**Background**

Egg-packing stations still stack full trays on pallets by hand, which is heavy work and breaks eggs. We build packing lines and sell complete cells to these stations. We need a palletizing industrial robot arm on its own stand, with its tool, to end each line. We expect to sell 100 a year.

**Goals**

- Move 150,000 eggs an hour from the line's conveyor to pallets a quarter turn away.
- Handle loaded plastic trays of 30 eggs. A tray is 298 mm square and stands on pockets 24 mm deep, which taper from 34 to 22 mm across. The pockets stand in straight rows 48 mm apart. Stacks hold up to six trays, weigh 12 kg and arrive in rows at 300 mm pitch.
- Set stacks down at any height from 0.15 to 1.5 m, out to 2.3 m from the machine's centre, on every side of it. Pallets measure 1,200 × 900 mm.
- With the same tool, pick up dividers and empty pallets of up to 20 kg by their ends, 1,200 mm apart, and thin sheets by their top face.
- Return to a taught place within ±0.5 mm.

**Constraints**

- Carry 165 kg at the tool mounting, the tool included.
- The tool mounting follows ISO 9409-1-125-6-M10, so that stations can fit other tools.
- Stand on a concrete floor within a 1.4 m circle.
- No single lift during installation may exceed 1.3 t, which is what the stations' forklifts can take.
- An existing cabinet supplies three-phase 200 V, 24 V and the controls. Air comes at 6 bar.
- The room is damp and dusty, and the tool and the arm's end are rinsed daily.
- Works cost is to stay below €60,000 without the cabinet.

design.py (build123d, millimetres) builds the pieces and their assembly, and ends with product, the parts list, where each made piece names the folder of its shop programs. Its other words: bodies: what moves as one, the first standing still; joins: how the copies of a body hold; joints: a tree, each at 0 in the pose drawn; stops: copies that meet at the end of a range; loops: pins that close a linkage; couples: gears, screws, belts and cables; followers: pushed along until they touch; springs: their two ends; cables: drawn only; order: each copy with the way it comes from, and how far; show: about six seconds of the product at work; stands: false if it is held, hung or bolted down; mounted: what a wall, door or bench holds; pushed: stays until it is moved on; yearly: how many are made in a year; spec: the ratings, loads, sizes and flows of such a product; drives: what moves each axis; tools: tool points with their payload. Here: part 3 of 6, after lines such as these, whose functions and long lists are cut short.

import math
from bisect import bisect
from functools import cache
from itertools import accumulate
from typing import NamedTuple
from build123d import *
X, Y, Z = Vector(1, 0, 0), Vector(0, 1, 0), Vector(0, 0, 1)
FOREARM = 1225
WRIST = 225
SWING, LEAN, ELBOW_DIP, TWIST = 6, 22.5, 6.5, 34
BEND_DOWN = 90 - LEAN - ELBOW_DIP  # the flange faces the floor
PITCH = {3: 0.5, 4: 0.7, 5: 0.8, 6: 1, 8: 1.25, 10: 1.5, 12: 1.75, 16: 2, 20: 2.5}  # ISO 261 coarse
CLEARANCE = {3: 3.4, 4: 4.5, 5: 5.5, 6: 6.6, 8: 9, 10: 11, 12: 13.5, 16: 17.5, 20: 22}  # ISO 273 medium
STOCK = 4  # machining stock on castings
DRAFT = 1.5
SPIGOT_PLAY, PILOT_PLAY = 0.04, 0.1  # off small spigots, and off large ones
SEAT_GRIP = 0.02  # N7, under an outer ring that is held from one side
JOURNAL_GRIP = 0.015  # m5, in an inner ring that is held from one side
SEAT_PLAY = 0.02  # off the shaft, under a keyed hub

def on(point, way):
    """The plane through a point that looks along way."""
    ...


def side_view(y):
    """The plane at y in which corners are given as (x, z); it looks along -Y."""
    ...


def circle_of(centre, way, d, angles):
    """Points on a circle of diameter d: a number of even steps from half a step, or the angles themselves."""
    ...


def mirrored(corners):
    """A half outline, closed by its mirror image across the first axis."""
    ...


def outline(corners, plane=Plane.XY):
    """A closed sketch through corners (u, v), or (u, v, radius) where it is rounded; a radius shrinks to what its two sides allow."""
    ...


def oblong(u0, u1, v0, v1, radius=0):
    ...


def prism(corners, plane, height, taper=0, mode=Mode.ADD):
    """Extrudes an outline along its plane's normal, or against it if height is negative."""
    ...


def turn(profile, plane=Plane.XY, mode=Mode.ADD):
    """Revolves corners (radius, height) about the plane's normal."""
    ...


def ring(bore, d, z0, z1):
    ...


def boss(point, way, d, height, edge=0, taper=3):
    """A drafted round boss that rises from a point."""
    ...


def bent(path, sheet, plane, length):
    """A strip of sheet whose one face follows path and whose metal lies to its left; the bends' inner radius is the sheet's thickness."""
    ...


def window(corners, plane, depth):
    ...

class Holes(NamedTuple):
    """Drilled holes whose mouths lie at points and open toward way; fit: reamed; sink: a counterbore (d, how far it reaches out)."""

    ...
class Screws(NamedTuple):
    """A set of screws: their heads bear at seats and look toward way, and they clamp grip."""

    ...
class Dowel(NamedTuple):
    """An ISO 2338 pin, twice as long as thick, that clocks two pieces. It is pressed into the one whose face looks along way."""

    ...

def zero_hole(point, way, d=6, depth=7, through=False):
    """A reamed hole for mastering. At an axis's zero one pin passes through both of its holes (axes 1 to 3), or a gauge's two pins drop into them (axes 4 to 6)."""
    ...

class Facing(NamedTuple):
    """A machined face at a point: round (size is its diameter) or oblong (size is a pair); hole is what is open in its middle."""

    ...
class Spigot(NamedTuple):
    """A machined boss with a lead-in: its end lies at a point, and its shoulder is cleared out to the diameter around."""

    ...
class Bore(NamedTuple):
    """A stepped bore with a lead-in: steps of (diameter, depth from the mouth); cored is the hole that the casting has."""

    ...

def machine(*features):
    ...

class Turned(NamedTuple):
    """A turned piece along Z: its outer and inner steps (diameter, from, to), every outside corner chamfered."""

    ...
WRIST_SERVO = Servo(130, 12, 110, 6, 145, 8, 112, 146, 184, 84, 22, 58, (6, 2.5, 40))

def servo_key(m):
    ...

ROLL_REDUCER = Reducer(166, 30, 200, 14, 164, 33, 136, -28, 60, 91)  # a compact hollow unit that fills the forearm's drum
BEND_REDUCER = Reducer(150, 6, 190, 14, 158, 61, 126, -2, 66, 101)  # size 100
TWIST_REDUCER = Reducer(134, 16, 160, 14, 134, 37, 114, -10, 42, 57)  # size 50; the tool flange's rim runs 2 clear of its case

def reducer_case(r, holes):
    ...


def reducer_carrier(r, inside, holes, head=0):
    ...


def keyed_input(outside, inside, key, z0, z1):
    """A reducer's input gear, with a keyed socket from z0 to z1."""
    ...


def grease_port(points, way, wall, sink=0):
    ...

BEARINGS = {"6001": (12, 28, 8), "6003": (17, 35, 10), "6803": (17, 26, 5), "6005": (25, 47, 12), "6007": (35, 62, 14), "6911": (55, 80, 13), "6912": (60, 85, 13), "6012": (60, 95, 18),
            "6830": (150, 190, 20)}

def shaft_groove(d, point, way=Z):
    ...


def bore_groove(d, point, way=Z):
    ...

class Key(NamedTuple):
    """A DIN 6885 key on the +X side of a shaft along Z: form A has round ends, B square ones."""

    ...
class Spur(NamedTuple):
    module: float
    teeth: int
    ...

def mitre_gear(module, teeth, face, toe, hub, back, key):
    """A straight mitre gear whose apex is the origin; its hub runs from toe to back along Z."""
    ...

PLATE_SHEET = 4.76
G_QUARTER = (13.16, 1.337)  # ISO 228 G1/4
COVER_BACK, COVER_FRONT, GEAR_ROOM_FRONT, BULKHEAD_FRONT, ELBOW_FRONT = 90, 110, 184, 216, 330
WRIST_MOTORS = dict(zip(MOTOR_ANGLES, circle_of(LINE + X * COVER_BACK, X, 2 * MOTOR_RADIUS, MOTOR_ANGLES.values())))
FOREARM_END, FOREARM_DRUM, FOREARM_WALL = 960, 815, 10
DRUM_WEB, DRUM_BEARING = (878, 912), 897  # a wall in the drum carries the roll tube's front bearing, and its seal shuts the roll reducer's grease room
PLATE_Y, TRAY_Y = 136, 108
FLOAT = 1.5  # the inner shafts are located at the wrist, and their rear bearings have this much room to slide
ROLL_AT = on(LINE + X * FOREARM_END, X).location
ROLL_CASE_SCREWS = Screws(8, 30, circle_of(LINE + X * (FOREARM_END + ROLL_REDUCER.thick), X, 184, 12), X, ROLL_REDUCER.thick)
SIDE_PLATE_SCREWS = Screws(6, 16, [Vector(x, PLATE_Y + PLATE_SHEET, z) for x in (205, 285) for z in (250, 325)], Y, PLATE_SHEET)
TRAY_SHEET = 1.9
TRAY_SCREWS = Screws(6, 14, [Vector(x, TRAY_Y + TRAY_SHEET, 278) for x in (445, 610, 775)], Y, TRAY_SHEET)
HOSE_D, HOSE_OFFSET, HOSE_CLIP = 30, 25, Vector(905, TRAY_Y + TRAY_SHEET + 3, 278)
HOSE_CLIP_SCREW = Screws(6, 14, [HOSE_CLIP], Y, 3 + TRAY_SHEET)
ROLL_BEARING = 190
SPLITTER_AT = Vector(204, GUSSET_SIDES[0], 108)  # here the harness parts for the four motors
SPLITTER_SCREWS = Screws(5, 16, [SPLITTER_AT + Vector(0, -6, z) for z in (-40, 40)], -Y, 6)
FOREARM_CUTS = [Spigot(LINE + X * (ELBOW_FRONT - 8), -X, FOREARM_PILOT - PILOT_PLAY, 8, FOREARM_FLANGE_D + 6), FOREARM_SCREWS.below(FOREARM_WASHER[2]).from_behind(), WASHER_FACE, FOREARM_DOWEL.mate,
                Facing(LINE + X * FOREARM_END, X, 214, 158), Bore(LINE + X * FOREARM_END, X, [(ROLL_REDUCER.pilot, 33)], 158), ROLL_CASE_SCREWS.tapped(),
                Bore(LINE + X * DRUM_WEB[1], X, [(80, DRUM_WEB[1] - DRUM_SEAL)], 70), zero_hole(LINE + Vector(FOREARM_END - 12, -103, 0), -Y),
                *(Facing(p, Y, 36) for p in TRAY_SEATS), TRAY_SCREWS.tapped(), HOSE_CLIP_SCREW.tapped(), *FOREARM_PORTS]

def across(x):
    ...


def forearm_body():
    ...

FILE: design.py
def forearm_room():
    with BuildPart() as room:
        turn([(0, ELBOW_FRONT - 70), (69, ELBOW_FRONT - 70), (69, ELBOW_FRONT + 30), (82 - FOREARM_WALL, ELBOW_FRONT + 60), (78 - FOREARM_WALL, FOREARM_DRUM - 16, 30), (103 - FOREARM_WALL, FOREARM_DRUM + 14, 14),
              (103 - FOREARM_WALL, DRUM_WEB[1] - 14, 10), (52, DRUM_WEB[1] - 14, 6), (50, DRUM_WEB[0], 3), (35, DRUM_WEB[0]), (35, DRUM_WEB[1]), (79, DRUM_WEB[1], 2), (79, FOREARM_END + 60), (0, FOREARM_END + 60)], across(0))
    return room.part


def make_forearm():
    with BuildPart() as forearm:
        add(forearm_body())
        add(forearm_room(), mode=Mode.SUBTRACT)
        machine(*FOREARM_CUTS)
    return forearm.part


# ---------------------------------------------------------------- the wrist's three concentric drive shafts
WHEEL_TEETH, PINION_TEETH, GEAR_MODULE, GEAR_FACE = 54, 36, 2, 16
GEAR_PLANES = {"twist": 113, "bend": 138, "roll": 164}
PINION_ENDS = (COVER_BACK + WRIST_SERVO.pilot_h + 2, GEAR_PLANES["roll"] + GEAR_FACE)
PINION_WASHER = (9, 28, 5)
PINION_SCREWS = Screws(8, 55, [at + X * (PINION_ENDS[1] - COVER_BACK + PINION_WASHER[2]) for at in WRIST_MOTORS.values()], X, 0)
LARGE_MITRE, SMALL_MITRE = (3, 30, 15, 39), (2.5, 20, 10, 16)  # module, teeth, face, toe
BEND_PINION_BACK, BEND_WHEEL_BACK, SMALL_MITRE_BACK = 96, 70, 34
MITRE_TIP = SMALL_MITRE[3] - 4  # where a small mitre gear's shaft ends
MITRE_KEY = Key(14, 5, 5, SMALL_MITRE_BACK - SMALL_MITRE[3], 3, (SMALL_MITRE_BACK + SMALL_MITRE[3]) / 2, "B")  # it bears along the whole hub
TWIST_KEYS = [Key(17, 5, 5, 22, 3, 119), MITRE_KEY._replace(z=FOREARM - MITRE_KEY.z)]
BEND_KEYS = [Key(35, 6, 6, 14, 3.5, 150), Key(35, 6, 6, 25, 3.5, FOREARM - 62)]
ROLL_KEYS = [Key(55, 8, 7, 20, 4, 177), Key(55, 8, 7, 40, 4, FOREARM_END - 8)]
INNER_BEARINGS = (132, FOREARM - 49, FOREARM - 44)  # the twist shaft runs in both ends of the bend tube, on a pair behind its mitre gear
BEND_BEARING = FOREARM - BEND_PINION_BACK - 14
SPLICE, SPLICE_SPIGOT, SPLICE_SOCKET = 1050, 1005, 1004  # the front ends are pressed in and pinned, as the lathe takes one metre
TWIST_D, BEND_D, BEND_BORE, ROLL_D, ROLL_BORE = 19.05, 38.1, 22.225, 60.325, 41.275
ROLL_SEAL, BEND_SEAL, TWIST_SEAL = (60, 80, 8), (37, 47, 4), (19, 26, 4)  # the lip seal on each shaft: land, seat, width; every land is hardened and ground
ROLL_ENDS, BEND_SEAL_FLOORS = (157, FOREARM_END + 32), (163, FOREARM_END + 27)
BEND_REAR, BEND_SHOULDER, TWIST_SHOULDER = INNER_BEARINGS[0] - 1, 158, INNER_BEARINGS[0] + 5
TWIST_SEAL_FLOOR = TWIST_SHOULDER + FLOAT + TWIST_SEAL[2]
ROLL_LANDS = [(ROLL_SEAL[0], ROLL_BEARING + 13, 230), (ROLL_SEAL[0], DRUM_WEB[0] - 8, DRUM_BEARING)]
BEND_LANDS = [(BEND_SEAL[0], BEND_SHOULDER, 172), (BEND_SEAL[0], BEND_SEAL_FLOORS[1] - 9, SPLICE)]
TWIST_LAND = (TWIST_SEAL[0], TWIST_SHOULDER, 150)
STEADY, STEADY_L = 380, 19.05  # a bush divides the twist shaft's span, which would whirl at 2100 rpm
STEADY_D, STEADY_GRIP = 23.812, 0.04  # a honed seat for a 15/16 inch sintered bush, which is sold this much oversize
STEADY_WAY = Holes([Z * TWIST_SEAL_FLOOR], -Z, 24, STEADY - TWIST_SEAL_FLOOR)  # the bush slides in freely from the rear as far as its seat
STEADY_SEAT = STEADY_WAY._replace(d=STEADY_D, depth=STEADY_WAY.depth + 25, fit=True)  # the hone runs out beyond the bush
TWIST_GRIP, BEND_GRIP = 0.03, 0.06  # either fit alone holds five times its motor's peak torque
TWIST_PIN, BEND_PINS = (Holes([Vector(0, d / 2, SPLICE - 30)], Y, 4, d, through=True, fit=True) for d in (TWIST_D, BEND_SEAL[0]))  # drilled and reamed through both pieces at once, after pressing
TWIST_BLANK = Turned([(17, 96, TWIST_SHOULDER), TWIST_LAND, (TWIST_D, TWIST_LAND[2], SPLICE)], [(0, 96, SPLICE_SOCKET), (12, SPLICE_SOCKET, SPLICE)])
TWIST_END_BLANK = Turned([(12 + TWIST_GRIP, SPLICE_SPIGOT, SPLICE), (TWIST_D, SPLICE, INNER_BEARINGS[1]), (17, INNER_BEARINGS[1], FOREARM - SMALL_MITRE_BACK),
                          (14 - SEAT_PLAY, FOREARM - SMALL_MITRE_BACK, FOREARM - MITRE_TIP)])
BEND_BLANK = Turned([(35, BEND_REAR, BEND_SHOULDER), BEND_LANDS[0], (BEND_D, BEND_LANDS[0][2], BEND_LANDS[1][1]), BEND_LANDS[1]],
                    [(TWIST_SEAL[1], BEND_REAR, TWIST_SEAL_FLOOR), (BEND_BORE, TWIST_SEAL_FLOOR, SPLICE_SOCKET), (30, SPLICE_SOCKET, SPLICE)])
BEND_END_BLANK = Turned([(30 + BEND_GRIP, SPLICE_SPIGOT, SPLICE), (BEND_D, SPLICE, BEND_BEARING), (35, BEND_BEARING, FOREARM - 35)],
                        [(BEND_BORE, SPLICE_SPIGOT, INNER_BEARINGS[1]), (26 - SEAT_GRIP, INNER_BEARINGS[1], FOREARM - 35)])
ROLL_BLANK = Turned([(55, ROLL_ENDS[0], ROLL_LANDS[0][1]), ROLL_LANDS[0], (ROLL_D, ROLL_LANDS[0][2], ROLL_LANDS[1][1]), ROLL_LANDS[1], (55, DRUM_BEARING, ROLL_ENDS[1])],
                    [(BEND_SEAL[1], ROLL_ENDS[0], BEND_SEAL_FLOORS[0]), (ROLL_BORE, *BEND_SEAL_FLOORS), (BEND_SEAL[1], BEND_SEAL_FLOORS[1], ROLL_ENDS[1])])
TWIST_GROOVES = [shaft_groove(14, Z * (FOREARM - SMALL_MITRE[3])), shaft_groove(17, Z * (INNER_BEARINGS[2] + 5))]
BEND_GROOVES = [shaft_groove(35, Z * GEAR_PLANES["bend"], -Z), shaft_groove(35, Z * (FOREARM - LARGE_MITRE[3]))]
ROLL_GROOVES = [shaft_groove(55, Z * GEAR_PLANES["roll"], -Z), shaft_groove(55, Z * (FOREARM_END + 22))]
TWIST_COLLAR = 21  # the twist wheel's collars space it between two inner rings; its keyway runs out clear above them
WHEEL_HUBS = {"twist": (TWIST_KEYS[0], [(TWIST_COLLAR, 106, 109), (30, 109, GEAR_PLANES["twist"])], [(TWIST_COLLAR, GEAR_PLANES["twist"] + GEAR_FACE, INNER_BEARINGS[0])]),
              "bend": (BEND_KEYS[0], [], [(40, GEAR_PLANES["bend"] + GEAR_FACE, BEND_SHOULDER)]), "roll": (ROLL_KEYS[0], [], [(66, GEAR_PLANES["roll"] + GEAR_FACE, ROLL_BEARING)])}


def wrist_teeth(axis, teeth):
    return Spur(GEAR_MODULE, teeth, GEAR_PLANES[axis], GEAR_PLANES[axis] + GEAR_FACE)


def gear_blank(teeth, key, behind=(), ahead=()):
    steps = [*behind, (teeth.tip, teeth.z0, teeth.z1), *ahead]
    return Turned(steps, [(key.shaft + SEAT_PLAY, steps[0][1], steps[-1][2])])


def wheel_sizes(axis):
    return wrist_teeth(axis, WHEEL_TEETH), *WHEEL_HUBS[axis]


def pinion_sizes(axis):
    teeth = wrist_teeth(axis, PINION_TEETH)
    return teeth, servo_key(WRIST_SERVO), [(36, PINION_ENDS[0], teeth.z0)], [(36, teeth.z1, PINION_ENDS[1])] * (teeth.z1 < PINION_ENDS[1])


def keyed_gear(teeth, key, behind=(), ahead=()):
    blank = gear_blank(teeth, key, behind, ahead)
    with BuildPart() as gear:
        blank.build()
        machine(teeth)
        key.broach(*blank.inside[0][1:])
    return gear.part


def keyed_shaft(blank, *cuts):
    with BuildPart() as shaft:
        blank.build()
        machine(*cuts)
    return shaft.part


def make_roll_wheel():
    return keyed_gear(*wheel_sizes("roll"))


def make_bend_wheel():
    return keyed_gear(*wheel_sizes("bend"))


def make_twist_wheel():
    return keyed_gear(*wheel_sizes("twist"))


def make_roll_pinion():
    return keyed_gear(*pinion_sizes("roll"))


def make_bend_pinion():
    return keyed_gear(*pinion_sizes("bend"))


def make_twist_pinion():
    return keyed_gear(*pinion_sizes("twist"))


def make_roll_tube():
    return keyed_shaft(ROLL_BLANK, *ROLL_KEYS, *ROLL_GROOVES)


def make_bend_tube():
    return keyed_shaft(BEND_BLANK, BEND_KEYS[0], BEND_GROOVES[0], STEADY_WAY, STEADY_SEAT, BEND_PINS)


def make_bend_tube_end():
    return keyed_shaft(BEND_END_BLANK, BEND_KEYS[1], BEND_GROOVES[1], BEND_PINS)


def make_twist_shaft():
    return keyed_shaft(TWIST_BLANK, TWIST_KEYS[0], TWIST_PIN)


def make_twist_shaft_end():
    return keyed_shaft(TWIST_END_BLANK, TWIST_KEYS[1], *TWIST_GROOVES, TWIST_PIN)


# ---------------------------------------------------------------- tool lines on the forearm
TRAY_ENDS, TRAY_EDGES, TRAY_DEEP = (376, 850), (236, 324), 22
JUNCTION_AT = Vector(245, PLATE_Y + PLATE_SHEET, 288)
JUNCTION_SCREWS = Screws(4, 25, [JUNCTION_AT + Vector(0, 20, z) for z in (-36, 36)], Y, 20)


def make_hose_tray():
    with BuildPart() as tray:
        bent([(TRAY_Y + TRAY_DEEP, TRAY_EDGES[1]), (TRAY_Y, TRAY_EDGES[1]), (TRAY_Y, TRAY_EDGES[0]), (TRAY_Y + TRAY_DEEP, TRAY_EDGES[0])], TRAY_SHEET, on((TRAY_ENDS[0], 0, 0), X), TRAY_ENDS[1] - TRAY_ENDS[0])
        prism([(TRAY_ENDS[1] - 1, TRAY_EDGES[0] + 6), (TRAY_ENDS[1] + 10, TRAY_EDGES[0] + 6), (HOSE_CLIP.X + 20, HOSE_CLIP.Z - 18, 10), (HOSE_CLIP.X + 20, HOSE_CLIP.Z + 18, 10),
               (TRAY_ENDS[1] + 10, TRAY_EDGES[1] - 6), (TRAY_ENDS[1] - 1, TRAY_EDGES[1] - 6)], side_view(TRAY_Y), -TRAY_SHEET)
        machine(TRAY_SCREWS.clear(), HOSE_CLIP_SCREW.below(3))
    return tray.part


def make_side_plate():
    with BuildPart() as plate:
        prism([(184, 228, 8), (362, 228, 8), (362, 322, 8), (320, 356, 8), (184, 356, 8)], side_view(PLATE_Y), -PLATE_SHEET)
        machine(SIDE_PLATE_SCREWS.clear(), JUNCTION_SCREWS.tapped(PLATE_SHEET))
    return plate.part


def make_harness_splitter():
    with BuildPart() as splitter:
        prism(oblong(-20, 20, -48, 48, 6), side_view(0), 6)
        prism(oblong(-26, 26, -32, 32, 8), side_view(0), 50)
        machine(SPLITTER_SCREWS.clear().within(Pos(SPLITTER_AT)))
    return splitter.part


def make_junction_box():
    with BuildPart() as box:
        prism(oblong(-28, 28, -45, 45, 6), side_view(0), -20)
        for z in (-14, 14):
            turn(ring(0, 16, -42, 42), on((0, 11, z), X))  # glands
        machine(JUNCTION_SCREWS.clear().within(Pos(JUNCTION_AT)))
    return box.part


# ---------------------------------------------------------------- wrist body; its origin is the wrist's centre
NECK_FACE, NECK_FLANGE_T, NECK_PILOT = FOREARM_END + ROLL_REDUCER.out - FOREARM, 20, 100
BARREL_D, BARREL_LEFT, BARREL_ROOM, BARREL_FLOOR, BEND_FACE = 154, 60, 134, 50, -56
CROSS_BEARINGS, CROSS_MOUTH, BOSS_D = (53, 84), 98, 60
ROLL_CARRIER_AT = on((FOREARM_END - FOREARM, 0, 0), X).location
BEND_AT = on((0, BEND_FACE, 0), -Y).location
NECK_SCREWS = Screws(10, 35, circle_of(X * (NECK_FACE + NECK_FLANGE_T), X, 142, 12), X, NECK_FLANGE_T)
BEND_CASE_SCREWS = Screws(8, 25, circle_of(Y * (BEND_FACE - BEND_REDUCER.thick), -Y, 174, 12), -Y, BEND_REDUCER.thick)
NECK_DOWEL = Dowel(*circle_of(X * NECK_FACE, X, 142, [90]), -X, 6)
BEND_ZERO = 95, 101  # the radii of barrel and round cover at their zero holes
NECK_GROOVE = bore_groove(62, X * (BEND_BEARING - FOREARM), -X)
BODY_PORT = grease_port([(0, 10, BARREL_D / 2 - 2)], Z, 10, 4)


def cross_bore(x):
    """The seat of a cross shaft's two bearings, and the groove of their circlip."""
    mouth = Vector(x, CROSS_MOUTH, 0)
    return [Bore(mouth, Y, [(35 - SEAT_GRIP, CROSS_MOUTH - CROSS_BEARINGS[0]), (30, CROSS_MOUTH - BARREL_FLOOR + 1)]), bore_groove(35, (x, CROSS_BEARINGS[1] + 10, 0), Y)]


BODY_CUTS = [Spigot(X * (NECK_FACE - 4), -X, NECK_PILOT - PILOT_PLAY, 4, 170), NECK_SCREWS.clear(beyond=0).from_behind(), Bore(X * (BEND_BEARING - FOREARM - 6), -X, [(62, 20)], 54), NECK_GROOVE,
             Facing(Y * BEND_FACE, -Y, 196, BARREL_ROOM), Bore(Y * BEND_FACE, -Y, [(BEND_REDUCER.pilot, 8)], BARREL_ROOM), BEND_CASE_SCREWS.tapped(),
             Spigot(Y * CROSS_MOUTH, Y, BOSS_D, CROSS_MOUTH - BARREL_LEFT - 2, 80), *cross_bore(0), BODY_PORT, NECK_DOWEL.seat,
             zero_hole((NECK_FACE + NECK_FLANGE_T / 2, -82, 0), -Y), zero_hole((0, BEND_FACE + 10, BEND_ZERO[0]), Z)]


def wrist_body():
    face, flange = NECK_FACE - STOCK, NECK_FACE + NECK_FLANGE_T
    with BuildPart() as wrist:
        turn([(0, face - 4), (NECK_PILOT / 2 + STOCK, face - 4), (NECK_PILOT / 2 + STOCK + 1, face), (82, face), (82, flange, 2), (57, flange, 4), (52, flange + 40, 60), (52, -50), (0, -50)], on((0, 0, 0), X))
        turn([(0, BEND_FACE - STOCK), (95, BEND_FACE - STOCK), (94, BEND_FACE + 24, 4), (BARREL_D / 2 + 1, BEND_FACE + 26, 5), (BARREL_D / 2 - 1, BARREL_LEFT, 12),
              (BOSS_D / 2 + STOCK + 1, BARREL_LEFT), (BOSS_D / 2 + STOCK, CROSS_MOUTH + STOCK), (0, CROSS_MOUTH + STOCK)], on((0, 0, 0), Y))
    return wrist.part


def wrist_room():
    seat = BEND_BEARING - FOREARM - 6
    with BuildPart() as room:
        turn([(0, BEND_FACE - 50), (BARREL_ROOM / 2, BEND_FACE - 50), (BARREL_ROOM / 2, BARREL_FLOOR, 2), (0, BARREL_FLOOR)], on((0, 0, 0), Y))
        turn([(0, NECK_FACE - 50), (40, NECK_FACE - 50), (40, seat, 2), (27, seat), (27, -40), (0, -40)], on((0, 0, 0), X))
    return room.part


def make_wrist_body():
    with BuildPart() as wrist:
        add(wrist_body())
        add(wrist_room(), mode=Mode.SUBTRACT)
        machine(*BODY_CUTS)
    return wrist.part


# ---------------------------------------------------------------- fork, its two side covers and the tool flange
IDLER_X, CROSS_X, TWIST_FACE = 60, 120, 166
CHEEK_IN, CHEEK_FLOOR, CHEEK_OUT, COVER_OUT = 65, 99, 125, 140
CHEEK_OUTLINE = mirrored([(170, 50, 22), (40, 82, 160), (-76, 82, 40)])  # (x, z)
CHEEK_ROOM = mirrored([(158, 38, 36), (30, 52, 60), (-50, 52, 46)])
SIDE_BEARING, PAD_Y, NOSE_ROOM = 80, -92, TWIST_REDUCER.pilot - 2 * STOCK
CARRIER_Y, ROUND_COVER_OUT = BEND_FACE - BEND_REDUCER.out, -144
TWIST_AT = on(X * TWIST_FACE, X).location
FLANGE_BACK = TWIST_FACE + TWIST_REDUCER.out
TWIST_CASE_SCREWS = Screws(6, 25, circle_of(X * (TWIST_FACE + TWIST_REDUCER.thick), X, 146, 12), X, TWIST_REDUCER.thick)
FLAT_COVER_SCREWS = Screws(6, 20, [Vector(x, COVER_OUT - 7, z) for x, z in mirrored([(152, 40), (88, 58), (18, 70), (-56, 60)])], Y, COVER_OUT - 7 - CHEEK_OUT)
ROUND_COVER_SCREWS = Screws(10, 25, circle_of(Y * (ROUND_COVER_OUT + 11), -Y, 104, 12), -Y, CARRIER_Y - ROUND_COVER_OUT - 11)
TAIL_SCREWS = Screws(10, 55, [Vector(x, ROUND_COVER_OUT + 11, z) for x, z in mirrored([(139, 11), (139, 33), (117, 24)])], -Y, PAD_Y - ROUND_COVER_OUT - 11)
TAIL_DOWELS = [Dowel(Vector(119, PAD_Y, z), -Y, 12) for z in (-43, 43)]
PAD_AT, PAD_FACE, PAD_FLARE = Vector(128, PAD_Y, 0), (60, 130), (-64, -40)
FORK_LEG, PAD_OUTLINE = oblong(106, 150, -42, 42, 10), [(106, -64, 10), (150, -42, 10), (150, 42, 10), (106, 64, 10)]
BEND_DOWEL = Dowel(*circle_of(Y * CARRIER_Y, Y, 104, [180]), Y, 6)
NOSE_PORTS = [grease_port([Vector(CROSS_X, 40, 0) + way * 46], way, 17) for way in (Z, -Z)]  # the twist reducer's inlet and outlet
FORK_JIG = [*NOSE_PORTS, zero_hole((TWIST_FACE - 7, 0, 81), Z)]
ROUND_COVER_ZERO = zero_hole((0, CARRIER_Y - 10, BEND_ZERO[1]), Z)
IDLER_SEAT = Holes([Vector(IDLER_X, CHEEK_FLOOR, 0)], Y, 12, 20, fit=True)
FLAT_COVER_PORT = grease_port([(33, COVER_OUT, 0)], Y, COVER_OUT - CHEEK_OUT)
FORK_CUTS = [Facing(Vector(46, CHEEK_OUT, 0), Y, (262, 176)), FLAT_COVER_SCREWS.tapped(), *cross_bore(CROSS_X), IDLER_SEAT,
             Bore(Y * CHEEK_FLOOR, Y, [(85 - SEAT_GRIP, CHEEK_FLOOR - SIDE_BEARING), (80, CHEEK_FLOOR - CHEEK_IN + 1)], 72),
             Facing(X * TWIST_FACE, X, 170, NOSE_ROOM), Bore(X * TWIST_FACE, X, [(TWIST_REDUCER.pilot, 18)], NOSE_ROOM), TWIST_CASE_SCREWS.tapped(),
             Facing(PAD_AT, -Y, PAD_FACE), TAIL_SCREWS.tapped(), *(dowel.seat for dowel in TAIL_DOWELS)]
FLAT_COVER_CUTS = [Facing(Vector(46, CHEEK_OUT, 0), -Y, (262, 176), stock=3), FLAT_COVER_SCREWS.clear(sink=8), FLAT_COVER_PORT]
ROUND_COVER_CUTS = [Facing(Y * (CARRIER_Y + 3), Y, 146, 80), Bore(Y * (CARRIER_Y + 3), Y, [(BEND_REDUCER.carrier, 3)], 80), Facing(PAD_AT, Y, PAD_FACE),
                    *(dowel.mate for dowel in TAIL_DOWELS), BEND_DOWEL.seat, ROUND_COVER_SCREWS.clear(sink=12), TAIL_SCREWS.clear(sink=12)]

@cache
def fork_body():
    with BuildPart() as fork:
        prism(CHEEK_OUTLINE, side_view(CHEEK_OUT + STOCK), CHEEK_OUT + STOCK - 88, 1)
        turn([(0, CHEEK_IN), (62, CHEEK_IN, 6), (72, 92), (0, 92)], on((0, 0, 0), Y))
        prism([(20, -30), (20, 30), (104, 46), (162, 46, 10), (162, -46, 10), (104, -46)], side_view(92), 92 - CHEEK_IN - 2)
        turn([(0, -4), (38, -4, 12), (38, 80), (0, 80)], on(X * CROSS_X, Y))
        turn([(0, 85), (14, 85, 8), (80, 148, 10), (81, TWIST_FACE + STOCK), (0, TWIST_FACE + STOCK)], on((0, 0, 0), X))
        prism(FORK_LEG, side_view(PAD_FLARE[1]), PAD_FLARE[1] - 84)
        loft([outline(corners, side_view(y)).face() for corners, y in zip((PAD_OUTLINE, FORK_LEG), PAD_FLARE)], ruled=True)
        prism(PAD_OUTLINE, side_view(PAD_FLARE[0]), PAD_FLARE[0] - PAD_Y + STOCK)
        for port in NOSE_PORTS:
            boss(port.points[0] - port.way * 14, port.way, 20, 14)
    return fork.part


@cache
def fork_rooms():
    with BuildPart() as cheek:
        prism(CHEEK_ROOM, side_view(CHEEK_FLOOR), CHEEK_FLOOR - CHEEK_OUT - 40)
        turn(ring(0, 72, CHEEK_IN - 30, CHEEK_FLOOR + 1), on((0, 0, 0), Y))
    with BuildPart() as nose:
        turn([(0, 99), (16, 99), (NOSE_ROOM / 2, 148, 6), (NOSE_ROOM / 2, TWIST_FACE + 50), (0, TWIST_FACE + 50)], on((0, 0, 0), X))
        turn([(0, 6), (30, 6, 4), (30, BARREL_FLOOR), (0, BARREL_FLOOR)], on(X * CROSS_X, Y))
        prism(oblong(CROSS_X, 150, -30, 30), side_view(BARREL_FLOOR - 4), BARREL_FLOOR - 14)
    return [cheek.part, nose.part]


def make_fork():
    with BuildPart() as fork:
        add(fork_body())
        add(fork_rooms(), mode=Mode.SUBTRACT)
        machine(*FORK_CUTS, *FORK_JIG)
    return fork.part


def flat_cover_body():
    with BuildPart() as cover:
        prism(CHEEK_OUTLINE, side_view(CHEEK_OUT - 3), CHEEK_OUT - 3 - COVER_OUT, 2)
        fillet(cover.faces().sort_by(Axis.Y)[-1].edges(), 3)
    return cover.part


def make_flat_cover():
    with BuildPart() as cover:
        add(flat_cover_body())
        machine(*FLAT_COVER_CUTS)
    return cover.part


def round_cover_body():
    with BuildPart() as cover:
        prism([(-101, -101, 101), (40, -101, 101), (152, -44, 12), (152, 44, 12), (40, 101, 101), (-101, 101, 101)], side_view(CARRIER_Y - 2), CARRIER_Y - 2 - ROUND_COVER_OUT, 3)
        fillet(cover.faces().sort_by(Axis.Y)[0].edges(), 6)
        turn([(0, CARRIER_Y - 6), (71, CARRIER_Y - 6), (70, CARRIER_Y + 3 + STOCK), (41, CARRIER_Y + 3 + STOCK), (40, CARRIER_Y - 3), (0, CARRIER_Y - 3)], on((0, 0, 0), Y))
        prism(PAD_OUTLINE, side_view(CARRIER_Y - 3), CARRIER_Y - 3 - PAD_Y - STOCK, DRAFT)
    return cover.part


def make_round_cover():
    with BuildPart() as cover:
        add(round_cover_body())
        machine(*ROUND_COVER_CUTS, ROUND_COVER_ZERO)
    return cover.part


FLANGE_D, FLANGE_CIRCLE, FLANGE_PILOT, FLANGE_RECESS = 160, 125, 80, 8  # ISO 9409-1-125-6-M10
FLANGE_BLANK = Turned([(FLANGE_D, FLANGE_BACK - 3, WRIST)], [(TWIST_REDUCER.carrier, FLANGE_BACK - 3, FLANGE_BACK), (40, FLANGE_BACK, WRIST - FLANGE_RECESS), (FLANGE_PILOT, WRIST - FLANGE_RECESS, WRIST)], 1)
FLANGE_AT = on((0, 0, 0), X).location * Rot(0, 0, -TWIST)
FLANGE_SCREWS = Screws(8, 20, circle_of(Z * (WRIST - 9), Z, 100, 12), Z, WRIST - 9 - FLANGE_BACK)
TWIST_DOWEL = Dowel(*circle_of(Z * FLANGE_BACK, Z, 100, [180]), -Z, 6)
FLANGE_ZERO = zero_hole((0, FLANGE_D / 2, WRIST - 10), Y)
FLANGE_THREADS = Holes(circle_of(Z * WRIST, Z, FLANGE_CIRCLE, 6), Z, 10, WRIST - FLANGE_BACK + 3, PITCH[10], through=True)
FLANGE_DOWEL = Holes(circle_of(Z * WRIST, Z, FLANGE_CIRCLE, [0]), Z, 10, 12, fit=True)


def make_tool_flange():
    with BuildPart() as flange:
        FLANGE_BLANK.build()
        machine(FLANGE_SCREWS.clear(sink=10), FLANGE_THREADS, FLANGE_DOWEL, TWIST_DOWEL.seat, FLANGE_ZERO)
    return flange.part


# ---------------------------------------------------------------- the wrist's reducers and gears
BEND_INPUT_KEY = Key(20, 6, 6, 20, 3.5, BEND_WHEEL_BACK + BEND_FACE - 13)
TWIST_INPUT_KEY = MITRE_KEY._replace(z=CROSS_X - TWIST_FACE + MITRE_KEY.z)
INPUT_BEARINGS = {"Bend": ("6005", BEND_WHEEL_BACK + BEND_FACE, 39), "Twist": ("6003", -6, 21)}  # each input runs on two bearings in its carrier, between a circlip and a shoulder
CROSS_TEETH = Spur(GEAR_MODULE, 30, 102, 118)
CROSS_KEYS = [MITRE_KEY, Key(14, 5, 5, 22, 3, 106)]
CROSS_BLANK = Turned([(14 - SEAT_PLAY, MITRE_TIP, SMALL_MITRE_BACK), (17, SMALL_MITRE_BACK, CROSS_BEARINGS[0] + 10), (22.225, CROSS_BEARINGS[0] + 10, CROSS_BEARINGS[1]), (17, CROSS_BEARINGS[1], CROSS_BEARINGS[1] + 10),
                      (14 - SEAT_PLAY, CROSS_BEARINGS[1] + 10, CROSS_TEETH.z1 + 3.5)])
CROSS_GROOVES = [shaft_groove(14, Z * SMALL_MITRE[3], -Z), shaft_groove(14, Z * CROSS_TEETH.z1)]
CROSS_GEAR = (CROSS_TEETH, CROSS_KEYS[1], [(23, CROSS_BEARINGS[1] + 10, CROSS_TEETH.z0)])
IDLER_BLANK = Turned([(CROSS_TEETH.tip, CROSS_TEETH.z0, CROSS_TEETH.z1)], [(28 - SEAT_GRIP, CROSS_TEETH.z0, CROSS_TEETH.z1)])
IDLER_PIN_BLANK = Turned([(12.03, CHEEK_FLOOR - 18, CHEEK_FLOOR), (16, CHEEK_FLOOR, CROSS_TEETH.z0), (12, CROSS_TEETH.z0, CROSS_TEETH.z1 + 3.5)])
IDLER_GROOVE = shaft_groove(12, Z * CROSS_TEETH.z1)
CROSS_TURN = 9 - BEND_DOWN


def make_roll_reducer_case():
    return reducer_case(ROLL_REDUCER, ROLL_CASE_SCREWS.clear(beyond=0).within(ROLL_AT))


def make_roll_reducer_carrier():
    r = ROLL_REDUCER
    return reducer_carrier(r, [(72, r.back, r.out - 5), (NECK_PILOT, r.out - 5, r.out)], [holes.within(ROLL_CARRIER_AT) for holes in (NECK_SCREWS.tapped(), NECK_DOWEL.mate)], 164)


def make_roll_reducer_input():
    back = DRUM_BEARING + BEARINGS["6911"][2] - FOREARM_END
    return keyed_input([(66, back, -35), (71, -35, 22)], [(55 + SEAT_PLAY, back, 22)], ROLL_KEYS[1], back, 22)


def wrist_carrier(name, r, place, *holes):
    number, first, second = INPUT_BEARINGS[name]
    _, seat, width = BEARINGS[number]
    floor = second + width
    return reducer_carrier(r, [(seat - SEAT_GRIP, r.back, floor), (seat - 5, floor, floor + 1), (0, floor + 1, r.out)], [bore_groove(seat, Z * first, -Z), *(h.within(place) for h in holes)])


def input_steps(name, start):
    """A wrist reducer's input behind its mitre gear: a journal on each side of the sun gear."""
    number, first, second = INPUT_BEARINGS[name]
    bore, _, width = BEARINGS[number]
    return [(bore + JOURNAL_GRIP, start, first + width), (bore + 8, first + width, second), (bore + JOURNAL_GRIP, second, second + width)]


def make_bend_reducer_case():
    return reducer_case(BEND_REDUCER, BEND_CASE_SCREWS.clear(beyond=0).within(BEND_AT))


def make_bend_reducer_carrier():
    return wrist_carrier("Bend", BEND_REDUCER, BEND_AT, ROUND_COVER_SCREWS.tapped(), BEND_DOWEL.mate)


def make_bend_reducer_input():
    toe, back = LARGE_MITRE[3] + BEND_FACE, BEND_WHEEL_BACK + BEND_FACE
    return keyed_shaft(Turned([(20 - SEAT_PLAY, toe - 4, back), *input_steps("Bend", back)]), BEND_INPUT_KEY, shaft_groove(20, Z * toe, -Z))


def make_twist_reducer_case():
    return reducer_case(TWIST_REDUCER, TWIST_CASE_SCREWS.clear(beyond=0).within(TWIST_AT))


def make_twist_reducer_carrier():
    return wrist_carrier("Twist", TWIST_REDUCER, Pos(0, 0, TWIST_FACE), FLANGE_SCREWS.tapped(), TWIST_DOWEL.mate)


def make_twist_reducer_input():
    apex = CROSS_X - TWIST_FACE
    return keyed_shaft(Turned([(14 - SEAT_PLAY, apex + MITRE_TIP, apex + SMALL_MITRE_BACK), *input_steps("Twist", apex + SMALL_MITRE_BACK)]), TWIST_INPUT_KEY,
                       shaft_groove(14, Z * (apex + SMALL_MITRE[3]), -Z))


def make_bend_mitre_pinion():
    return mitre_gear(*LARGE_MITRE, 46, BEND_PINION_BACK, BEND_KEYS[1])


def make_bend_mitre_wheel():
    return mitre_gear(*LARGE_MITRE, 36, BEND_WHEEL_BACK, BEND_INPUT_KEY)


@cache
def make_twist_mitre_gear():
    return mitre_gear(*SMALL_MITRE, 28, SMALL_MITRE_BACK, CROSS_KEYS[0])


def make_cross_shaft():
    return keyed_shaft(CROSS_BLANK, *CROSS_KEYS, *CROSS_GROOVES)


def make_cross_gear():
    return keyed_gear(*CROSS_GEAR)


def make_idler_gear():
    return keyed_shaft(IDLER_BLANK, CROSS_TEETH)


def make_idler_pin():
    return keyed_shaft(IDLER_PIN_BLANK, IDLER_GROOVE)


# ---------------------------------------------------------------- gripper; X runs along the beam, the tines point to +Y, z = 0 is the tool flange
THICK, MEDIUM, THIN = 4.76, 3.04, 1.52  # stainless sheet
ADAPTER_T, BEAM_HALF, BEAM_BACK, BEAM_FRONT, BEAM_EDGE = 14, 836, -110, 90, -62
BEAM_TOP, BEAM_MIDDLE = -ADAPTER_T, (BEAM_BACK + BEAM_FRONT) / 2
BEAM_UNDER = BEAM_TOP - THICK
ENDS = [Pos(0, BEAM_MIDDLE, 0) * Rot(0, 0, turned) for turned in (0, 180)]
FRONTS = (1, -1)  # which side of each end looks toward the tines
PALLET = 1200
STACK_PITCH, STACK_SIZE = PALLET / 4, 298
TRAY_PITCH, TRAY_CELL, POCKET = 48, 48, (34, 22, 24)  # a pocket's diameters at the deck and at its foot, and its depth
STACKS = [Pos((k - 1.5) * STACK_PITCH, 0, 0) for k in range(4)]
CARRIER_HALF, CARRIER_FACE, CARRIER_FOOT = 132, BEAM_FRONT - THICK, -455
TINE_D, TINE_TOP, TINE_Z, TINE_TIP, TINE_BEND = 12.7, -340, -502, 392, 19
TINE_X = 2 * TRAY_CELL
TINE_Y = CARRIER_FACE - MEDIUM - TINE_D / 2
HOOD_ENDS, HOOD_EDGE = (612, BEAM_HALF + 6), -72
RAIL_H, RAIL_SEAT, GUIDE_H, RAIL_PITCH = 17.5, 9, 30, 60  # size 20 profile rails
LEG_X, LEG_HALF, LEG_DEEP, LEG_FOOT, LEG_STROKE = 830, 80, 100, -440, 100
LEG_TOP, LEG_CARRIAGE_X, LEG_RAIL_X, LEG_RAIL_Y, LEG_TAB, LEG_CYLINDER_Z = BEAM_UNDER - GUIDE_H, 778, 728, 50, 712, -82
DOUBLER_T, DOUBLER_ENDS = 7.94, (-420, -362)  # a plate from flange to flange carries the foot's carriage
LEG_FLANGE_FOOT = DOUBLER_ENDS[0] - 5
FOOT_X, FOOT_HALF, FOOT_TOP, FOOT_BOTTOM, FOOT_STROKE = LEG_X - MEDIUM - DOUBLER_T - GUIDE_H, 180, -402, -495, 200  # raised, the feet stand 13 above the tines' underside
JAW_X, JAW_HALF, JAW_H = PALLET / 2 + LEG_STROKE - 8, 88, 50  # the jaws clamp a pallet's or divider's ends with 8 of the stroke to spare
FINGER_TIP, FINGER_SIDES = JAW_X - 50, (120, 170)  # and the fingers then lie under them
HEAD_LAND = 5  # for the weld round the leg
FOOT_CARRIAGE_Z, FOOT_RAIL_Z, FOOT_CYLINDER = -395, -290, Vector(764, 114, FOOT_TOP + 37)
BRACKET_SEAT = 30
CYLINDER_THREAD = 28  # from an ISO 6432 cylinder's shoulder to its rod's thread
LEG_CYLINDER = Vector(LEG_TAB - LEG_STROKE - CYLINDER_THREAD - 9, 0, LEG_CYLINDER_Z)
COVER_Y, COVER_KNEE, COVER_FOOT, COVER_SEAM, COVER_END, HATCH_FOOT = -190, -76, -382, 215, 600, -292
RIB_W, RIB_FRONT, RIB_FOOT = 50, -47, -406
SIDE_COVERS = [Pos(i * (COVER_SEAM + COVER_END) / 2, 0, 0) for i in (1, -1)]
SIDE_COVER_HALF, COVER_INSET = (COVER_END - COVER_SEAM) / 2, 13
RIB_XS = (COVER_SEAM - RIB_W / 2, COVER_END - 2 * COVER_INSET - RIB_W / 2)
RIGHT_RIBS, LEFT_RIBS = ([Pos(i * x, 0, 0) for x in RIB_XS] for i in (1, -1))  # their flanges look outward
TOP_COVER_ENDS, TOP_COVER_SIDES, TOP_COVER_H, TOP_COVER_FOOT, TOP_COVER_EAVE = (110, 650), (-30, 60), 36, 19, 410  # past the eave it stands free of the beam
CUP_X, CUP_BAR_HALF, CUP_BAR_TOP, CUP_BAR_KNEE, CUP_BAR_LEG = 390, 420, COVER_FOOT - 2, RIB_FOOT - 4, 44  # the cups stay above the tines
VALVES_AT, TUBE_HOLE = Vector(-240, 0, BEAM_TOP), Vector(-400, 20, BEAM_TOP)
LEAD_HOLE = TUBE_HOLE - Y * 56
KNOB_HOLE = Holes([Vector(165, COVER_Y, -248)], -Y, CLEARANCE[6], THIN, through=True)
EYE_SIZE, EYE_SPOT = (12, 22, 44), Vector(0, -92, RIB_FOOT + 22)  # a light sensor on the outside of each end rib looks down at the pallet, between the fingers and inside the jaw
EYE_SIDES = [(ribs[1], EYE_SPOT + way * MEDIUM, way) for ribs, way in ((LEFT_RIBS, -X), (RIGHT_RIBS, X))]
SLEEVE, SLEEVE_OFFSET = 16, 18  # the hose down the back of each leg, and its distance from its clip's screw
VALVE_STATIONS, VALVE_ROWS, VALVE_GLAND = range(-48, 49, 24), (9, 22), Vector(-66, 0, 36)

BEAM_PILOT, PILOT_END = 25, BEAM_TOP - 9
ADAPTER_BLANK = Turned([(BEAM_PILOT - SPIGOT_PLAY, PILOT_END, BEAM_TOP), (170, BEAM_TOP, 0), (FLANGE_PILOT - SPIGOT_PLAY, 0, FLANGE_RECESS - 2)], edge=1)  # ISO 9409-1-125-6-M10
ADAPTER_SCREWS = Screws(10, 30, circle_of(Z * BEAM_TOP, -Z, FLANGE_CIRCLE, (0, 180)), -Z, ADAPTER_T)  # they keep the adapter on the robot when the gripper is off
BEAM_SCREWS = Screws(10, 35, circle_of(Z * BEAM_UNDER, -Z, FLANGE_CIRCLE, (60, 120, 240, 300)), -Z, -BEAM_UNDER)
ADAPTER_DOWEL = Holes(circle_of((0, 0, 0), Z, FLANGE_CIRCLE, [90]), Z, 10, ADAPTER_T, through=True, fit=True)
ADAPTER_HOLES = [ADAPTER_SCREWS.clear(beyond=0), BEAM_SCREWS.below(THICK), ADAPTER_DOWEL]
BEAM_FITS = [Holes([p + Z * BEAM_TOP], Z, d, THICK, through=True, fit=True) for p, d in ((Vector(), BEAM_PILOT), (*ADAPTER_DOWEL.points, ADAPTER_DOWEL.d))]  # the adapter's pilot centres the beam, and the flange's dowel clocks it
CARRIER_SCREWS = Screws(8, 20, [Vector(x, BEAM_FRONT, -44) for x in (-70, 70)], Y, THICK + MEDIUM)
LEG_RAILS = [on((LEG_RAIL_X, y, BEAM_UNDER), -Z).location for y in (-LEG_RAIL_Y, LEG_RAIL_Y)]
LEG_CARRIAGES = [on((LEG_CARRIAGE_X, y, BEAM_UNDER), -Z).location for y in (-LEG_RAIL_Y, LEG_RAIL_Y)]
FOOT_RAIL, FOOT_CARRIAGE = (Plane((FOOT_X, 0, z), x_dir=Z, z_dir=X).location for z in (FOOT_RAIL_Z, FOOT_CARRIAGE_Z))


def rail_screws(rails, count, length, way, grip):
    return Screws(5, length, [(rail * Pos((k - (count - 1) / 2) * RAIL_PITCH, 0, RAIL_SEAT)).position for rail in rails for k in range(count)], way, grip)


def carriage_screws(carriages, way, sheet):
    return Screws(5, round(sheet + 5), [(carriage * Pos(x, y, GUIDE_H + sheet)).position for carriage in carriages for x in (-18, 18) for y in (-16, 16)], way, sheet)


LEG_RAIL_SCREWS = rail_screws(LEG_RAILS, 4, 22, -Z, RAIL_SEAT + THICK + THIN)
FOOT_RAIL_SCREWS = rail_screws([FOOT_RAIL], 5, 14, X, RAIL_SEAT)
LEG_SCREWS = carriage_screws(LEG_CARRIAGES, -Z, THICK)
FOOT_CARRIAGE_SCREWS = carriage_screws([FOOT_CARRIAGE], X, MEDIUM + DOUBLER_T)
LEG_BRACKET_SCREWS = Screws(6, 18, [Vector(LEG_CYLINDER.X - BRACKET_SEAT, y, BEAM_UNDER - THICK) for y in (-24, 24)], -Z, 2 * THICK)
FOOT_BRACKET_SCREWS = [Screws(6, 16, [Vector(FOOT_CYLINDER.X + x, j * (LEG_HALF + THICK), FOOT_CYLINDER.Z + BRACKET_SEAT) for x in (-24, 24)], Y * j, THICK + MEDIUM) for j in FRONTS]
RIB_SCREWS = Screws(6, 16, [Vector(i * (x + 28), y, BEAM_TOP) for i in (1, -1) for x in RIB_XS for y in (-78, -58)], Z, THICK + MEDIUM)
HOOD_HALF = (BEAM_FRONT - BEAM_BACK) / 2 + THIN + 0.3
HOOD_SCREWS = [Screws(6, 10, [Vector(x, j * HOOD_HALF, -50) for x in (650, 780)], Y * j, THIN + 0.3) for j in FRONTS]
EYE_SCREWS = [Screws(3, 16, [at + way * EYE_SIZE[0] + Z * z for z in (-13, 13)], way, EYE_SIZE[0]) for _, at, way in EYE_SIDES]
SLEEVE_SCREWS = [Screws(6, 16, [screws.seats[0] - screws.way * (THICK - 3)], screws.way, 3 + MEDIUM) for screws in reversed(FOOT_BRACKET_SCREWS)]
VALVE_SCREWS = Screws(5, 20, [VALVES_AT + Vector(x, 0, 14) for x in (-72, 72)], Z, 14)


def cover_screws(columns, levels):
    return Screws(5, 12, [Vector(x, COVER_Y, z) for x in columns for z in levels], -Y, THIN)


def cover_top_screws(columns):
    return Screws(5, 8, [Vector(x, -95, BEAM_TOP + THIN) for x in columns], Z, THIN)


SIDE_COVER_SCREWS = cover_screws([i * (SIDE_COVER_HALF - COVER_INSET) for i in (1, -1)], (-104, -364))
HATCH_SCREWS = cover_screws([i * (COVER_SEAM - COVER_INSET) for i in (1, -1)], (-104, -272))
PANEL_SCREWS = cover_screws([i * (COVER_SEAM - COVER_INSET) for i in (1, -1)], (-312, -364))
SIDE_COVER_TOP_SCREWS, HATCH_TOP_SCREWS = cover_top_screws((-120, 120)), cover_top_screws((-150, 150))
TOP_COVER_SCREWS = HATCH_TOP_SCREWS._replace(seats=[Vector(x, y + j * 11, BEAM_TOP + THIN) for x in (135, 385) for y, j in zip(TOP_COVER_SIDES, (-1, 1))])
CUP_BAR_SCREWS = Screws(6, 16, [Vector(i * COVER_SEAM, COVER_Y + THIN - THICK, CUP_BAR_TOP - 11) for i in (1, -1)], -Y, THICK + MEDIUM)
CUP_WAY = Vector(0, -1, -1).normalized()
CUP_SEATS = [Vector(x, COVER_Y + THIN - THICK, CUP_BAR_KNEE) + Vector(0, 1, -1).normalized() * CUP_BAR_LEG / 2 for x in (-CUP_X, CUP_X)]
CUP_BAR_DRILLED = [CUP_BAR_SCREWS._replace(grip=THICK).clear(), Holes(CUP_SEATS, CUP_WAY, G_QUARTER[0], THICK, G_QUARTER[1], through=True)]


def spread(holes, places):
    """The same holes, once for each place."""
    return [holes.within(place.inverse()) for place in places]


BEAM_TAPS = [*spread(SIDE_COVER_TOP_SCREWS.tapped(THICK), SIDE_COVERS), HATCH_TOP_SCREWS.tapped(THICK), TOP_COVER_SCREWS.tapped(THICK), VALVE_SCREWS.tapped(THICK), *(h for s in HOOD_SCREWS for h in spread(s.tapped(THICK), ENDS))]
BEAM_DRILLED = [*BEAM_FITS, *spread(LEG_BRACKET_SCREWS.below(THICK), ENDS), *spread(CARRIER_SCREWS._replace(grip=THICK).clear(), STACKS), *spread(LEG_RAIL_SCREWS.below(RAIL_SEAT)._replace(depth=THICK), ENDS)]
LEG_DRILLED = [screws.below(THICK) for screws in FOOT_BRACKET_SCREWS]
RIVET_NUT_D, RIVET_NUT_L, RIVET_NUT_THREAD, RIVET_NUT_COLLAR = 7, 11.5, 7, (9.5, 1.4)  # M5, flush head
RIB_DRILLED = [*(screws._replace(seats=screws.seats[:count]).below(THICK).within(RIGHT_RIBS[0]) for screws, count in ((RIB_SCREWS, 2), (CUP_BAR_SCREWS, 1))), EYE_SCREWS[1].tapped(MEDIUM),
               Holes([Vector(RIB_W / 2 + i * COVER_INSET, COVER_Y + THIN, z) for i in (1, -1) for z in (-104, -272, -312, -364)], -Y, RIVET_NUT_D, MEDIUM, through=True)]


def end_view(x):
    """The plane at x in which corners are given as (y, z)."""
    return on((x, 0, 0), X)


def make_adapter():
    with BuildPart() as adapter:
        ADAPTER_BLANK.build()
        machine(*ADAPTER_HOLES)
    return adapter.part


def make_beam():
    with BuildPart() as beam:
        bent([(BEAM_FRONT, BEAM_EDGE), (BEAM_FRONT, BEAM_TOP), (BEAM_BACK, BEAM_TOP), (BEAM_BACK, BEAM_EDGE)], THICK, end_view(-BEAM_HALF), 2 * BEAM_HALF)
        machine(Holes([TUBE_HOLE, LEAD_HOLE], Z, 40, THICK), Holes(ADAPTER_SCREWS.seats, Z, 20, THICK), *(screws._replace(grip=THICK).clear() for screws in (BEAM_SCREWS, RIB_SCREWS)), *BEAM_TAPS, *BEAM_DRILLED)
    return beam.part


def make_top_cover():
    (x0, x1), (back, front), foot, top = TOP_COVER_ENDS, TOP_COVER_SIDES, BEAM_TOP + THIN, BEAM_TOP + TOP_COVER_H
    with BuildPart() as cover:
        bent([(front + TOP_COVER_FOOT, foot), (front, foot), (front, top), (back, top), (back, foot), (back - TOP_COVER_FOOT, foot)], THIN, end_view(x0), x1 - x0)
        window(oblong(TOP_COVER_EAVE, x1 + 20, BEAM_TOP - 20, top - 14, 6), side_view(BEAM_FRONT), BEAM_FRONT - BEAM_BACK)
        machine(TOP_COVER_SCREWS.clear())
    return cover.part


def make_end_hood():
    half, top = HOOD_HALF, BEAM_TOP + THIN
    with BuildPart() as hood:
        bent([(half, HOOD_EDGE), (half, top), (-half, top), (-half, HOOD_EDGE)], THIN, end_view(HOOD_ENDS[0]), BEAM_HALF - HOOD_ENDS[0])
        bent([(HOOD_ENDS[1], BEAM_EDGE + 22), (HOOD_ENDS[1], top), (BEAM_HALF - 10, top)], THIN, side_view(half - 5), 2 * half - 10)
        machine(LEG_RAIL_SCREWS.below(RAIL_SEAT + THICK), *(screws.clear() for screws in HOOD_SCREWS))
    return hood.part


def make_tine_carrier():
    half, top = CARRIER_HALF, BEAM_UNDER - 6
    with BuildPart() as carrier:
        bent([(half, CARRIER_FACE - 38), (half, CARRIER_FACE), (-half, CARRIER_FACE), (-half, CARRIER_FACE - 38)], MEDIUM, Plane.XY.offset(top), CARRIER_FOOT + 40 - top)
        prism(mirrored([(top - 300, half - 9), (CARRIER_FOOT, half - 9, 14), (CARRIER_FOOT, TINE_X - 26, 14), (CARRIER_FOOT + 34, TINE_X - 36, 10)]), Plane((0, CARRIER_FACE, 0), x_dir=Z, z_dir=Y), -MEDIUM)
        for x0, x1, z0, z1 in ((-40, 40, -250, -82), (-40, 40, -396, -274), (-102, -62, -200, -92), (62, 102, -200, -92), (-102, -62, -316, -220), (62, 102, -316, -220)):
            window(oblong(x0, x1, z0, z1, (x1 - x0) / 2), side_view(CARRIER_FACE), MEDIUM)
        machine(CARRIER_SCREWS.below(THICK))
    return carrier.part


def make_tine():
    with BuildPart() as tine:
        with BuildLine(Plane.YZ) as path:
            FilletPolyline((TINE_Y, TINE_TOP), (TINE_Y, TINE_Z), (TINE_TIP, TINE_Z), radius=TINE_BEND)
        with BuildSketch(on((0, TINE_Y, TINE_TOP), Z)):
            Circle(TINE_D / 2)
        sweep(path=path.line)
        chamfer(tine.faces().filter_by(GeomType.PLANE).edges(), 1.5)
    return tine.part


def make_leg():
    with BuildPart() as leg:
        bent([(LEG_X - LEG_DEEP, -LEG_HALF), (LEG_X, -LEG_HALF), (LEG_X, LEG_HALF), (LEG_X - LEG_DEEP, LEG_HALF)], MEDIUM, Plane.XY.offset(LEG_TOP - THICK), LEG_FLANGE_FOOT - LEG_TOP + THICK)
        prism(oblong(8 - LEG_HALF, LEG_HALF - 8, LEG_FOOT, LEG_FLANGE_FOOT + 12, 4), end_view(LEG_X), -MEDIUM)
        for z0, z1 in ((-300, -118), (-354, -320)):
            window(oblong(-22, 22, z0, z1, 10), end_view(LEG_X), -MEDIUM)
        machine(FOOT_CARRIAGE_SCREWS.clear(), *LEG_DRILLED)
    return leg.part


def make_leg_doubler():
    """It is welded all round to the leg's web, and at its ends into both bends."""
    half = LEG_HALF - 2 * MEDIUM
    with BuildPart() as doubler:
        prism(oblong(-half, half, *DOUBLER_ENDS, 4), end_view(LEG_X - MEDIUM), -DOUBLER_T)
        machine(FOOT_CARRIAGE_SCREWS.below(MEDIUM))
    return doubler.part


def make_leg_head():
    """It is welded to the leg's web and both its flanges."""
    half = LEG_HALF + HEAD_LAND
    with BuildPart() as head:
        prism(oblong(LEG_TAB + 12, LEG_X + HEAD_LAND, -half, half, 4), Plane.XY.offset(LEG_TOP), -THICK)
        bent([(LEG_TAB + 20, LEG_TOP), (LEG_TAB, LEG_TOP), (LEG_TAB, LEG_CYLINDER_Z - 20)], THICK, side_view(LEG_HALF - 16), 2 * LEG_HALF - 32)
        machine(LEG_SCREWS.clear(), Holes([Vector(LEG_TAB, 0, LEG_CYLINDER_Z)], -X, CLEARANCE[10], THICK))
    return head.part


def make_foot():
    inner, ear, root = FOOT_X - THICK, (LEG_HALF + 10, LEG_HALF + 60), JAW_X + 16
    with BuildPart() as foot:
        bent([(root, FOOT_BOTTOM), (FOOT_X, FOOT_BOTTOM), (FOOT_X, FOOT_TOP - 26)], THICK, side_view(FOOT_HALF), 2 * FOOT_HALF)
        bent([(JAW_X, FOOT_BOTTOM + JAW_H), (JAW_X, FOOT_BOTTOM), (root + 1, FOOT_BOTTOM)], THICK, side_view(JAW_HALF), 2 * JAW_HALF)
        prism(oblong(-50, 50, FOOT_TOP - 40, FOOT_RAIL_Z + 152, 6), end_view(inner), THICK)
        for j in FRONTS:
            bent([(FOOT_X, FOOT_TOP - 30), (FOOT_X, FOOT_TOP), (FOOT_CYLINDER.X - 20, FOOT_TOP)], THICK, side_view(j * ear[0]), -j * (ear[1] - ear[0]))
            near, far = sorted(j * y for y in FINGER_SIDES)
            prism([(root + 1, near), (root + 1, far), (FINGER_TIP, far, 20), (FINGER_TIP, near, 20)], Plane.XY.offset(FOOT_BOTTOM), THICK)
            window(oblong(j * 150 - 5, j * 150 + 5, FOOT_BOTTOM + 22, FOOT_BOTTOM + 54, 5), end_view(inner), THICK)
        window(oblong(-45, 45, FOOT_BOTTOM + 20, FOOT_BOTTOM + 46, 13), end_view(inner), THICK)
        machine(Holes([Vector(FOOT_CYLINDER.X, j * FOOT_CYLINDER.Y, FOOT_TOP) for j in FRONTS], Z, CLEARANCE[10], THICK), FOOT_RAIL_SCREWS.tapped(THICK))
    return foot.part


def cylinder_bracket(reach):
    """An angle whose foot lies on y = 0; the cylinder's shoulder bears on z = 0, reach away from it."""
    with BuildPart() as bracket:
        bent([(0, BRACKET_SEAT + 12), (0, -THICK), (reach + 22, -THICK)], THICK, end_view(-34), 68)
        machine(Holes([Y * reach], Z, 22.5, THICK), Holes([Vector(x, THICK, BRACKET_SEAT) for x in (-24, 24)], Y, CLEARANCE[6], THICK))
    return bracket.part


def make_leg_bracket():
    return cylinder_bracket(BEAM_UNDER - LEG_CYLINDER_Z)


def make_foot_bracket():
    return cylinder_bracket(FOOT_CYLINDER.Y - LEG_HALF)


@cache
def make_cover_rib():
    back, top = COVER_Y + THIN, BEAM_UNDER
    with BuildPart() as rib:
        prism([(RIB_FRONT, top - 8), (-96, top - 8), (-96, BEAM_EDGE - 8, 4), (back + 30, BEAM_EDGE - 8, 8), (back + 8, COVER_KNEE - 12), (back + 8, RIB_FOOT), (EYE_SPOT.Y + 14, RIB_FOOT, 6), (RIB_FRONT, -220, 40)], end_view(0), MEDIUM)
        bent([(RIB_W, top), (0, top), (0, top - 10)], MEDIUM, side_view(RIB_FRONT), RIB_FRONT + 96)
        bent([(0, back + 10), (0, back), (RIB_W, back)], MEDIUM, Plane.XY.offset(RIB_FOOT), COVER_KNEE - 12 - RIB_FOOT)
        for y, z0, z1 in ((-118, -240, -104), (-138, -350, -264)):
            window(oblong(y - 18, y + 18, z0, z1, 18), end_view(0), MEDIUM)
        machine(*RIB_DRILLED)
    return rib.part
